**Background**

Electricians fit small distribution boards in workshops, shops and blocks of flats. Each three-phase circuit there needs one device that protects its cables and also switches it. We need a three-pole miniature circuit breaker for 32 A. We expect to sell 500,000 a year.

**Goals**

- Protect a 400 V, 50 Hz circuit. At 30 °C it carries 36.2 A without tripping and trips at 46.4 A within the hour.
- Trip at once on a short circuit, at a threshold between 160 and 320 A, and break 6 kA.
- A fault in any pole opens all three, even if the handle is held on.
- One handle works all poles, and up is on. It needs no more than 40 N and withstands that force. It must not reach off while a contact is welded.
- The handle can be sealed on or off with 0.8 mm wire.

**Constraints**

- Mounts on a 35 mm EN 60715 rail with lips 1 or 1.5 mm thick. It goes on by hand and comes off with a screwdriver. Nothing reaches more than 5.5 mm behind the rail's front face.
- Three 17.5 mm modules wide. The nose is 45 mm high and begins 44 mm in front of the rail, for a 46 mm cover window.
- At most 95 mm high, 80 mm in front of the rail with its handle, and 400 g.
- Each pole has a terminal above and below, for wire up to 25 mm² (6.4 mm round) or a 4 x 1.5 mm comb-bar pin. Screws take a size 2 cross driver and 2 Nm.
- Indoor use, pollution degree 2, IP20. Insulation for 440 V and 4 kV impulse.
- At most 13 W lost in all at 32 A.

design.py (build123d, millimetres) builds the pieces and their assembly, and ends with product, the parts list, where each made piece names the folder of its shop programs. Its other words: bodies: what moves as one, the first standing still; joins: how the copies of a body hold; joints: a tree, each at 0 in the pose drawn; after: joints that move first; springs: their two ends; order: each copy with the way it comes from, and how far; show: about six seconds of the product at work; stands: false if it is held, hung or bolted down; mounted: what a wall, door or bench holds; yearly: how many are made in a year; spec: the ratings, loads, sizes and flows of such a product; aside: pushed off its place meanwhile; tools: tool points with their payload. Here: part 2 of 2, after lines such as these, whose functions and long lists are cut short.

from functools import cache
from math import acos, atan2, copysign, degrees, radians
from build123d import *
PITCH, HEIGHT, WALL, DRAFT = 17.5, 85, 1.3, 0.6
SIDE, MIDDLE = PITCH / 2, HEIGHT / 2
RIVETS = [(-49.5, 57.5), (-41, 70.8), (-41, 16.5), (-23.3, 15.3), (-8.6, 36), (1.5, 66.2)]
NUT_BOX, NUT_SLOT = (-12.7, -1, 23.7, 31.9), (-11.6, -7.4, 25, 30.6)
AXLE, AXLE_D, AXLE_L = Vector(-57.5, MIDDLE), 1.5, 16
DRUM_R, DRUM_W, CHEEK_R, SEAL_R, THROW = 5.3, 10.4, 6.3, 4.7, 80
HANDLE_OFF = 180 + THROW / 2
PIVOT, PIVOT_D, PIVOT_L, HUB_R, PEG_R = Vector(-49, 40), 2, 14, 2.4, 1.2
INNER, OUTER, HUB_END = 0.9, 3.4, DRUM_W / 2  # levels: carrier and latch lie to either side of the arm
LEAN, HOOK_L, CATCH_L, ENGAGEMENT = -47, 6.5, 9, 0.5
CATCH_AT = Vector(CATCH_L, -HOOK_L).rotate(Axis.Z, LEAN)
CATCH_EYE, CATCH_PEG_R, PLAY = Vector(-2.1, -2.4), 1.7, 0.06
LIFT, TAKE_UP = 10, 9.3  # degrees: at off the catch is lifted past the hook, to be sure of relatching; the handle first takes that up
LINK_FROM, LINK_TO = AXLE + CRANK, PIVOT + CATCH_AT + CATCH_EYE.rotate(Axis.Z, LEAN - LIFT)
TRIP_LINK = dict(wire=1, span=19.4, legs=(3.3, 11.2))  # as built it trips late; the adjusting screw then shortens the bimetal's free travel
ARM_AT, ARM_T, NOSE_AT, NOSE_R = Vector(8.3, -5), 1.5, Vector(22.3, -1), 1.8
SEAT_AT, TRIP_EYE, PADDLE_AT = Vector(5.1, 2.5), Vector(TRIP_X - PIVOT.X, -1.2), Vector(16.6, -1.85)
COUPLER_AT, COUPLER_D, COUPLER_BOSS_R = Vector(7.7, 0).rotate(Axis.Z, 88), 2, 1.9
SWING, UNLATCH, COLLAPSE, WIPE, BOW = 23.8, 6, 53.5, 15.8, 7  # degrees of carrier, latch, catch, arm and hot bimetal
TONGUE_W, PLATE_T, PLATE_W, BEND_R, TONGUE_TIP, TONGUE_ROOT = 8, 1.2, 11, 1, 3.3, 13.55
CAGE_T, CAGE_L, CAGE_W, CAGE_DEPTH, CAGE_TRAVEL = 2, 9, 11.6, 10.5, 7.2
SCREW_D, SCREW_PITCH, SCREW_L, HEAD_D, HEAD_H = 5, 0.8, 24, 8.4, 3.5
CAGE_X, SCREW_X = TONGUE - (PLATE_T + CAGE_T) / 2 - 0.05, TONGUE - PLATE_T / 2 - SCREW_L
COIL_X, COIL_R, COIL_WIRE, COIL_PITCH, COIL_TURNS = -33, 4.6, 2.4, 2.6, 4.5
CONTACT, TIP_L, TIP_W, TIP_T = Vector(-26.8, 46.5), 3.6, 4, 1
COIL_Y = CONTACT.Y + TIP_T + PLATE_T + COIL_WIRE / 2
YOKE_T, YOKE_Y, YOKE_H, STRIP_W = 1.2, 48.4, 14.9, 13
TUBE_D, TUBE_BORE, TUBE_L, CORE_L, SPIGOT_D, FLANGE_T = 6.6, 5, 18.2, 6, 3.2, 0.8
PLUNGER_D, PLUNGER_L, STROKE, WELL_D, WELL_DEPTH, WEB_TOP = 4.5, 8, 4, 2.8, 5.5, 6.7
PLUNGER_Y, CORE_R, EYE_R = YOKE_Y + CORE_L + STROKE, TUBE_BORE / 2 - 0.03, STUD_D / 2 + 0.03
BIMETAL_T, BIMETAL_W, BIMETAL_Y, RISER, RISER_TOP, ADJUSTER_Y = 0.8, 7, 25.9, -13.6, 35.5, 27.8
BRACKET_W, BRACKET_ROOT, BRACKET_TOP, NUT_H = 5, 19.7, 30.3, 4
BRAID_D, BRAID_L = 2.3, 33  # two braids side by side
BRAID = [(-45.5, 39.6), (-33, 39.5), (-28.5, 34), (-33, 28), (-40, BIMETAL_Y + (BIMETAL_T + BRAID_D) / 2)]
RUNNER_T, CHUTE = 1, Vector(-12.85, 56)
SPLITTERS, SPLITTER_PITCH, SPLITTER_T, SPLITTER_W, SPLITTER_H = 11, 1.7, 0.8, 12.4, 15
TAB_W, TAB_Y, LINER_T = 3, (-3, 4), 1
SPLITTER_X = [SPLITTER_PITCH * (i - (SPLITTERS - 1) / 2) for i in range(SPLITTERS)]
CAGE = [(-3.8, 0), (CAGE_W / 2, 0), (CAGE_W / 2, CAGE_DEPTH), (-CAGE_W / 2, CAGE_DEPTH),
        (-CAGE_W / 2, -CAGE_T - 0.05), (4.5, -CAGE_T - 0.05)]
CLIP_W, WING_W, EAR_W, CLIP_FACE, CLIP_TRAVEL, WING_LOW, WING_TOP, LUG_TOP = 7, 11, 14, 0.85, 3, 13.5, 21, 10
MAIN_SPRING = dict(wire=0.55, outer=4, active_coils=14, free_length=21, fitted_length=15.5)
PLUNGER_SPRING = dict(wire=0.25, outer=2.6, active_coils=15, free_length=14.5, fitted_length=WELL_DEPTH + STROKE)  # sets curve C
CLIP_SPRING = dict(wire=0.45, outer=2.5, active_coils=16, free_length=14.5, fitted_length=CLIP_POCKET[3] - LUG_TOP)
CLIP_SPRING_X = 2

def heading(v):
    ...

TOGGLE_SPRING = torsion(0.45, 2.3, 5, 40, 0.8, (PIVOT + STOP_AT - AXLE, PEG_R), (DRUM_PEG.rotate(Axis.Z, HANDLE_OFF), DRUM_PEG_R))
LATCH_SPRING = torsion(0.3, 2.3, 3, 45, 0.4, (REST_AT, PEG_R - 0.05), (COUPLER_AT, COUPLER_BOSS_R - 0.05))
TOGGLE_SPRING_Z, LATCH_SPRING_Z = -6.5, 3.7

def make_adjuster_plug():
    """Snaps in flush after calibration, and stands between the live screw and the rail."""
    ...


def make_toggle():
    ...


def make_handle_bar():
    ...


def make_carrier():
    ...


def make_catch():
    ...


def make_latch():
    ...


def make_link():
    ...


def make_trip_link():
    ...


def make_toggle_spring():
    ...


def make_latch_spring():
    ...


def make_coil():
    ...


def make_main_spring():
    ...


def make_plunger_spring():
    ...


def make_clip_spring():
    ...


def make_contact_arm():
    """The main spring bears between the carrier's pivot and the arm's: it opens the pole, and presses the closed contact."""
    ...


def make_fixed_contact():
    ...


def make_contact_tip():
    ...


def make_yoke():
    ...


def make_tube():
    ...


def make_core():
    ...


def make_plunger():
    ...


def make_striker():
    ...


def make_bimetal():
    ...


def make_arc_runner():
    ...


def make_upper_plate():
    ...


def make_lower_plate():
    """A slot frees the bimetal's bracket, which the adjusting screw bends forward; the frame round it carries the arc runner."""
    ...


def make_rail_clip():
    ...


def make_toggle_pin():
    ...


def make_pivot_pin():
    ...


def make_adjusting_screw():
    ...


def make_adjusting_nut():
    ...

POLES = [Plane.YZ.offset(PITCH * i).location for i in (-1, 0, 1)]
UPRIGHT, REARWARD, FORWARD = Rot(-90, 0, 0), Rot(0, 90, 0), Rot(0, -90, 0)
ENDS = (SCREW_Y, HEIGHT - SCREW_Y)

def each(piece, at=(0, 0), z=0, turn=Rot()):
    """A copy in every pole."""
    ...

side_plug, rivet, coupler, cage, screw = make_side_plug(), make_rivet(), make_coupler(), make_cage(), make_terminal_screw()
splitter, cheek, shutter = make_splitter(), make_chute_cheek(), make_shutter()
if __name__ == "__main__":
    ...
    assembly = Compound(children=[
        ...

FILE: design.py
        *each(make_toggle(), AXLE, turn=Rot(Z=HANDLE_OFF)),  # Toggle
        POLES[1] * Pos(AXLE) * Rot(Z=HANDLE_OFF) * REARWARD * Rot(Z=180) * make_handle_bar(),  # Handle bar-1
        *each(make_toggle_pin(), AXLE, -AXLE_L / 2),  # Toggle pin
        *each(make_toggle_spring(), AXLE, TOGGLE_SPRING_Z, Rot(Z=TOGGLE_SPRING["start"])),  # Toggle spring
        *each(make_link(), LINK_FROM, HUB_END + 1, Rot(Z=heading(LINK_TO - LINK_FROM)) * Pos(X=-PLAY)),  # Link
        *each(make_pivot_pin(), PIVOT, -PIVOT_L / 2),  # Pivot pin
        *each(make_carrier(), PIVOT),  # Carrier
        *each(make_catch(), PIVOT + CATCH_AT, turn=Rot(Z=LEAN - LIFT)),  # Catch
        *each(make_latch(), PIVOT),  # Latch
        *each(make_latch_spring(), PIVOT, LATCH_SPRING_Z, Rot(Z=LATCH_SPRING["start"])),  # Latch spring
        *each(coupler, PIVOT + COUPLER_AT, SIDE)[:2],  # Coupler
        *each(make_contact_arm(), PIVOT),  # Contact arm
        *each(make_main_spring(), PIVOT + SEAT_AT, turn=UPRIGHT),  # Main spring
        *each(make_fixed_contact()),  # Fixed contact
        *each(make_contact_tip(), CONTACT, turn=UPRIGHT),  # Contact tip
        *each(make_coil(), (COIL_X, COIL_Y), turn=UPRIGHT * Rot(Z=-90)),  # Coil
        *each(make_yoke(), (COIL_X, YOKE_Y)),  # Yoke
        *each(make_tube(), (COIL_X, YOKE_Y + FLANGE_T), turn=UPRIGHT),  # Tube
        *each(make_core(), (COIL_X, YOKE_Y), turn=UPRIGHT),  # Core
        *each(make_plunger_spring(), (COIL_X, YOKE_Y + CORE_L), turn=UPRIGHT),  # Plunger spring
        *each(make_plunger(), (COIL_X, PLUNGER_Y), turn=UPRIGHT),  # Plunger
        *each(make_striker(), (COIL_X, PLUNGER_Y + WELL_DEPTH), turn=UPRIGHT),  # Striker
        *each(make_bimetal()),  # Bimetal
        *each(make_trip_link(), PIVOT + TRIP_EYE, OUTER + 1, Rot(Z=-90)),  # Trip link
        *each(make_adjusting_screw(), (RISER + PLATE_T / 2 + 6, ADJUSTER_Y), turn=REARWARD),  # Adjusting screw
        *each(make_adjusting_nut(), (NUT_SLOT[1] - NUT_H, ADJUSTER_Y), turn=REARWARD),  # Adjusting nut
        *each(make_adjuster_plug(), (0, ADJUSTER_Y), turn=REARWARD),  # Adjuster plug
        *each(make_arc_runner()),  # Arc runner
        *[pole * Pos(CHUTE + (x, 0)) * REARWARD * splitter for pole in POLES for x in SPLITTER_X],  # Splitter
        *[pole * Pos(CHUTE + (0, 0, s * (SPLITTER_W + LINER_T) / 2)) * cheek for pole in POLES for s in (-1, 1)],  # Chute cheek
        *each(make_upper_plate()),  # Upper plate
        *each(make_lower_plate()),  # Lower plate
        *[pole * Pos(CAGE_X, y) * UPRIGHT * Rot(Z=-90) * cage for pole in POLES for y in ENDS],  # Cage
        *[pole * Pos(CAGE_X, y) * Rot(X=a) * Pos(Z=-CAGE_L / 2) * shutter for pole in POLES for y, a in zip(ENDS, (-90, 90))],  # Shutter
        *[pole * Pos(SCREW_X, y) * FORWARD * Rot(Z=a) * screw for pole in POLES for y, a in zip(ENDS, (45, 0))],  # Terminal screw
        POLES[1] * REARWARD * make_rail_clip(),  # Rail clip-1
        POLES[1] * Pos(CLIP_SPRING_X, LUG_TOP) * UPRIGHT * make_clip_spring(),  # Clip spring-1
    ])


ACROSS, UP, DOWN, OUT, IN = [1, 0, 0], [0, 0, 1], [0, 0, -1], [0, -1, 0], [0, 1, 0]
CASE, POLYESTER = ("PA6-GF30 V0", "#d2d5d3 plastic"), ("PBT-GF30 V0", "#e8e2cf plastic")
BLACK, COPPER, STEEL, SPRING = "#1b1b1a plastic", "copper ETP", ("steel DC01", "zinc steel"), ("spring steel", "steel")
IRON, WIRE = ("cold-heading steel C10C", "zinc steel"), ("stainless spring steel 301", "stainless steel")
MADE = {
    "Base": CASE, "Cover": CASE, **dict.fromkeys(["Side plug", "Adjuster plug", "Shutter"], ("PA6 V0", CASE[1])), "Rivet": IRON,
    "Toggle": (CASE[0], BLACK), "Handle bar": ("PA6 V0", BLACK), "Rail clip": ("acetal (POM)", BLACK),
    **dict.fromkeys(["Carrier", "Latch", "Coupler", "Tube", "Striker"], POLYESTER), "Catch": ("PPS-GF40", "#6b5a43 plastic"),
    **dict.fromkeys(["Toggle spring", "Latch spring", "Main spring", "Plunger spring", "Clip spring"], SPRING),
    **dict.fromkeys(["Yoke", "Cage"], STEEL), "Splitter": (STEEL[0], "copper"), "Arc runner": (STEEL[0], "copper"),
    **dict.fromkeys(["Fixed contact", "Coil"], (COPPER, "copper")), **dict.fromkeys(["Upper plate", "Lower plate"], (COPPER, "silver")),
    "Contact arm": (COPPER, "silver"), "Contact tip": ("silver contact AgSnO2", "silver"),
    "Link": WIRE, "Trip link": WIRE, "Core": IRON, "Plunger": IRON,
    "Bimetal": ("bimetal strip steel", "stainless steel"),  # MnCuNi, copper and FeNi36: 20e-6 per K, 0.35 ohm mm2/m
    "Chute cheek": ("vulcanised fibre", "#9c4f42 plastic"), "Terminal screw": ("bolt steel 23MnB4", "zinc steel"),
}
BOUGHT = {"Toggle pin": "ISO2338 1.5x16", "Pivot pin": "ISO2338 2x14", "Adjusting screw": "ISO4026 M3x6", "Adjusting nut": "ISO10511 M3"}


def spot(n, at, z=0):
    """A place in the side view of pole n, in the product's frame."""
    return [PITCH * (n - 2) + z, Vector(at).X, Vector(at).Y]


def put(*copies, way=ACROSS, travel=25):
    return {"put": list(copies), "from": way, "travel": travel}


def group(name, first, *steps):
    return {"group": name, "steps": [{"put": [first]}, *steps]}


def pole(n):
    """How pole n holds together, moves and is put together."""
    def c(*names):
        return [f"{name}-{n}" for name in names]

    def joint(kind, name, on, at, axis=ACROSS, z=0, **more):
        return {"name": f"{name} {n}", "type": kind, "on": on, "moves": f"{name} {n}", "at": spot(n, at, z), "axis": axis, **more}

    def push_spring(name, body, at, sizes):
        return {"copy": f"{name}-{n}", "from": [body[0], spot(n, at)], "to": [body[1], spot(n, Vector(at) + (0, sizes["fitted_length"]))]}

    def leg_spring(name, body, at, z, s):
        first = at + Vector(s["r"], s["legs"][0]).rotate(Axis.Z, s["start"])
        last = at + Vector(s["r"], -s["legs"][1]).rotate(Axis.Z, s["start"] - 360 * s["turns"])
        return {"copy": f"{name}-{n}", "from": [body[0], spot(n, first, z)], "to": [body[1], spot(n, last, z + s["pitch"] * s["turns"])]}

    carrier, plunger = f"carrier {n}", f"plunger {n}"
    splitters = [f"Splitter-{SPLITTERS * (n - 1) + i + 1}" for i in range(SPLITTERS)]
    cheeks, cages, screws, shutters = [[f"{name}-{2 * n - 1}", f"{name}-{2 * n}"] for name in ("Chute cheek", "Cage", "Terminal screw", "Shutter")]
    shutter_of = dict(zip(cages, shutters))
    terminals = list(zip(("lower", "upper"), ENDS, cages, screws))
    return {
        "bodies": [(f"link {n}", c("Link")), (carrier, c("Carrier")), (f"catch {n}", c("Catch")), (f"arm {n}", c("Contact arm")),
                   (f"trip link {n}", c("Trip link")), (plunger, c("Plunger", "Striker")),
                   *[(f"{end} cage {n}", [cage, shutter_of[cage]]) for end, _, cage, _ in terminals],
                   *[(f"{end} screw {n}", [screw]) for end, _, _, screw in terminals]],
        "joins": [*[[*c("Coil", plate), "weld"] for plate in ("Fixed contact", "Upper plate")],  # resistance welds
                  # Hard soldered with Ag 156 foil (melts above 620 C) between resistance electrodes, which heat only the lap
                  *[[*c(*pair), "solder"] for pair in (("Bimetal", "Lower plate"), ("Arc runner", "Lower plate"), ("Contact tip", "Fixed contact"))],
                  [*c("Core", "Yoke"), "stake"], [*c("Striker", "Plunger"), "stake"], [*c("Tube", "Core"), "press"],
                  *[[*c(name, "Base"), "press"] for name in ("Toggle pin", "Pivot pin", "Lower plate")],
                  *[[*c("Adjuster plug", half), "snap"] for half in ("Base", "Cover")],
                  *[[splitter, cheek, "press"] for splitter in splitters for cheek in cheeks]],  # the case's walls then keep the cheeks on
        "joints": [joint("hinge", "link", "handle", LINK_FROM, z=4), joint("hinge", "carrier", "frame", PIVOT, range=[0, SWING], after=LATCHED),
                   joint("hinge", "catch", carrier, PIVOT + CATCH_AT, z=2, range=[0, COLLAPSE], after=TRIPPED),
                   joint("hinge", "arm", carrier, PIVOT + ARM_AT, range=[-WIPE, 0]),
                   joint("hinge", "trip link", "latches", PIVOT + TRIP_EYE, z=2),
                   joint("slide", "plunger", "frame", (COIL_X, PLUNGER_Y), DOWN, range=[0, STROKE]),
                   *[joint("hinge", f"{end} screw", "frame", (SCREW_X, y), IN, range=[0, 360 * CAGE_TRAVEL / SCREW_PITCH]) for end, y, _, _ in terminals],
                   *[joint("slide", f"{end} cage", "frame", (CAGE_X, y), OUT, range=[0, CAGE_TRAVEL]) for end, y, _, _ in terminals]],
        "loops": [{"between": [f"link {n}", f"catch {n}"], "at": spot(n, LINK_TO, 4), "axis": ACROSS},
                  {"between": ["frame", f"trip link {n}"], "type": "slot", "along": UP, "axis": ACROSS,
                   "at": spot(n, PIVOT + TRIP_EYE - (0, TRIP_LINK["span"]), -5)}],
        "couples": [{"follows": f"{end} cage {n}", "drive": f"{end} screw {n}", "ratio": SCREW_PITCH / 360, "between": [cage, screw]}
                    for end, _, cage, screw in terminals],
        "followers": [{"joint": f"arm {n}", "between": c("Contact arm", "Contact tip"), "toward": 1}],
        "stops": [{"joint": "handle", "at": 0, "between": c("Toggle", "Base")}, {"joint": "handle", "at": -THROW, "between": c("Toggle", "Base")},
                  {"joint": plunger, "at": 0, "between": c("Striker", "Core")}, {"joint": plunger, "at": STROKE, "between": c("Plunger", "Core")},
                  {"joint": carrier, "at": 0, "between": c("Carrier", "Base")},
                  *[{"joint": f"{end} cage {n}", "at": 0, "between": [cage, f"Base-{n}"]} for end, _, cage, _ in terminals],
                  *[{"joint": "clip", "at": at, "between": ["Rail clip-1", "Base-2"]} for at in (0, CLIP_TRAVEL) if n == 2]],
        "limbs": [{"name": f"bimetal {n}", "of": f"Bimetal-{n}", "box": [[-43, BIMETAL_Y - 1, -4], [-17, BIMETAL_Y + 1, 4]], "at": spot(n, (-17, BIMETAL_Y)), "axis": ACROSS, "range": [0, BOW]}],
        "springs": [push_spring("Main spring", (f"arm {n}", "frame"), PIVOT + SEAT_AT, MAIN_SPRING),
                    push_spring("Plunger spring", ("frame", plunger), (COIL_X, YOKE_Y + CORE_L), PLUNGER_SPRING),
                    leg_spring("Toggle spring", ("frame", "handle"), AXLE, TOGGLE_SPRING_Z, TOGGLE_SPRING),
                    leg_spring("Latch spring", (carrier, "latches"), PIVOT, LATCH_SPRING_Z, LATCH_SPRING)],
        "harnesses": [{"name": f"Braid {n}{letter}", "after": f"Contact arm-{n}",
                       "ends": {"arm": {"on": f"Contact arm-{n}", "by": "weld", "at": spot(n, BRAID[0], z), "out": IN},
                                "strip": {"on": f"bimetal {n}", "by": "weld", "at": spot(n, BRAID[-1], z + 1), "out": IN}},
                       "runs": [["arm", BRAID_L, *[spot(n, at, z - 1) for at in BRAID[1:-1]], "strip"]],
                       "wires": [[f"L{n}", "arm.1", "strip.1", "2 mm2 PTFE flex orange", 16]]}
                      for letter, z in (("a", -(ARM_T + BRAID_D) / 2), ("b", -(ARM_T + 3 * BRAID_D) / 2))],
        "order": [
            *[group(f"{end} clamp {n}", cage, put(screw, way=OUT), put(shutter_of[cage], way=UP if y > MIDDLE else DOWN))
              for end, y, cage, screw in terminals],
            group(f"magnet {n}", *c("Fixed contact"), put(*c("Contact tip"), way=DOWN), put(*c("Coil"), way=OUT), put(*c("Upper plate"), way=IN),
                  put(*c("Yoke"), way=OUT), *[put(copy, way=UP) for copy in c("Core", "Plunger spring", "Plunger")],
                  put(*c("Striker"), way=DOWN), put(*c("Tube"), way=UP), put(f"@upper clamp {n}", way=UP)),
            group(f"thermal {n}", *c("Lower plate"), put(*c("Bimetal"), way=OUT), put(*c("Arc runner"), way=UP),
                  put(*c("Contact arm")), put(f"@lower clamp {n}", way=DOWN)),
            group(f"adjuster {n}", *c("Adjusting nut"), put(*c("Adjusting screw"), way=IN)),
            group(f"chute {n}", cheeks[0], put(*splitters), put(cheeks[1])),
            group(f"pole {n}", *c("Base"), *map(put, [
                *c("Toggle pin", "Pivot pin", "Toggle spring", "Toggle", "Carrier"),
                *[f"@{name} {n}" for name in ("magnet", "thermal", "adjuster", "chute")],
                *c("Main spring", "Catch", "Latch", "Latch spring", "Link", "Trip link"), *["@clip"] * (n == 2), *c("Cover")])),
        ],
    }


def all_poles(key):
    return [item for n in (1, 2, 3) for item in pole(n)[key]]


def every(name, value):
    return {f"{name} {n}": value for n in (1, 2, 3)}


def state(seconds, handle, latch=0, catch=LIFT, plunger=0, bimetal=0):
    move = {"handle": handle, "latch": latch, **every("catch", catch), **every("plunger", plunger), **every("bimetal", bimetal)}
    return {"move": move, "seconds": seconds}


CLOSE = [state(0.2, -TAKE_UP), state(0.9, -THROW)]
RESET = [*[state(0.15, handle, -UNLATCH, catch) for handle, catch in ((-60, 49.8), (-40, 37.8), (0, 0))], state(0.2, 0, catch=0)]  # the handle drops and relatches
LATCHED, TRIPPED = {"latch": 0, **every("catch", LIFT)}, {"latch": -UNLATCH, **every("carrier", 0)}
M5 = {"d": SCREW_D, "pitch": SCREW_PITCH}
MORE = {**dict.fromkeys(["Rivet", "Core", "Striker"], {"set": True}),
        "Cage": {"threads": [{"male": False, **M5, "from": [0, CAGE[-1][1] - CAGE_T / 2, 0], "to": [0, CAGE_T / 2, 0]}]},
        "Terminal screw": {"threads": [{"male": True, **M5, "from": [0, 0, -SCREW_L], "to": [0, 0, -2]}]}}
RIVET_COPIES = [f"Rivet-{i + 1}" for i in range(len(RIVETS))]
product = {
    "name": "Three-pole miniature circuit breaker",
    "yearly": 500000,
    "pieces": {**{name: {"folder": name.lower().replace(" ", "_"), "material": material, "finish": finish, **MORE.get(name, {})}
                  for name, (material, finish) in MADE.items()},
               **{name: {"bought": part} for name, part in BOUGHT.items()}},
    "bodies": {"frame": ["Base-1"], "handle": ["Toggle-1", "Toggle-2", "Toggle-3", "Handle bar-1"],
               "latches": ["Latch-1", "Latch-2", "Latch-3", "Coupler-1", "Coupler-2"], "clip": ["Rail clip-1"], **dict(all_poles("bodies"))},
    "joins": [*all_poles("joins"), *[[rivet, "Base-1", "stake"] for rivet in RIVET_COPIES],  # flared tails
              ["Side plug-1", "Base-1", "press"], ["Side plug-2", "Cover-3", "press"],  # on crush ribs
              ["Handle bar-1", "Toggle-1", "snap"], ["Handle bar-1", "Toggle-3", "snap"]],
    "joints": [{"name": "handle", "type": "hinge", "on": "frame", "moves": "handle", "at": spot(2, AXLE), "axis": ACROSS, "range": [-THROW, 0], "after": TRIPPED},
               {"name": "latch", "type": "hinge", "on": "carrier 2", "moves": "latches", "at": spot(2, PIVOT), "axis": ACROSS,
                "range": [-UNLATCH, 0], "after": {"handle": -THROW, **every("catch", LIFT)}},
               {"name": "clip", "type": "slide", "on": "frame", "moves": "clip", "at": spot(2, (CLIP_SPRING_X, LUG_TOP)), "axis": DOWN, "range": [0, CLIP_TRAVEL]},
               *all_poles("joints")],
    **{key: all_poles(key) for key in ("loops", "couples", "followers", "stops", "limbs", "harnesses")},
    "springs": [*all_poles("springs"), {"copy": "Clip spring-1", "from": ["frame", spot(2, (CLIP_SPRING_X, LUG_TOP))],
                                        "to": ["clip", spot(2, (CLIP_SPRING_X, LUG_TOP + CLIP_SPRING["fitted_length"]))]}],
    "order": [group("clip", "Rail clip-1", put("Clip spring-1", way=OUT)), *all_poles("order"),
              {"put": ["@pole 1"]}, *map(put, ["Coupler-1", "@pole 2", "Coupler-2", "@pole 3"]),
              put(*RIVET_COPIES, travel=60), put("Side plug-1", way=[-1, 0, 0]), put("Side plug-2"),
              {**put(*[f"Adjuster plug-{n}" for n in (1, 2, 3)], way=IN), "aside": {"Rail clip-1": [0, 0, -CLIP_TRAVEL]}},
              put("Handle bar-1", way=spot(2, Vector(1, 0).rotate(Axis.Z, HANDLE_OFF)))],
    "show": [*CLOSE,  # switched on
             state(0.2, -THROW, plunger=0.6), state(0.4, -THROW, -UNLATCH, plunger=2.3),  # a short circuit turns the latches
             state(0.3, -THROW, -UNLATCH, COLLAPSE, plunger=STROKE), *RESET,  # the strikers follow the arms, and the contacts open under the raised handle
             *CLOSE,
             state(0.3, -THROW, bimetal=3.4), state(0.6, -THROW, -UNLATCH, bimetal=6.6),  # an overload does the same
             state(0.3, -THROW, -UNLATCH, COLLAPSE, bimetal=BOW), *RESET],
    "spec": {"size": [3 * PITCH, None, HEIGHT], "grams": 350, "volts": 400, "amps": 32, "hz": 50, "ka": 6, "bil_kv": 4, "watts_lost": 11, "ip": 20,
             "mates": [["Base-2", "DIN foot"], ["Cover-2", "comb terminal", spot(2, (-7, HEIGHT)), UP], ["Base-2", "comb terminal", spot(2, (-7, 0)), DOWN]],
             "loads": [{"joint": "handle", "newtons": 40}, {"joint": "lower screw 2", "newton_metres": 2}],
             "swap": {"pull": OUT, "grip": "Cover-2", "release": "clip", "live": False, "tools": True}},
    "stands": False, "mounted": ["Base-1", "Base-2", "Base-3"],
}
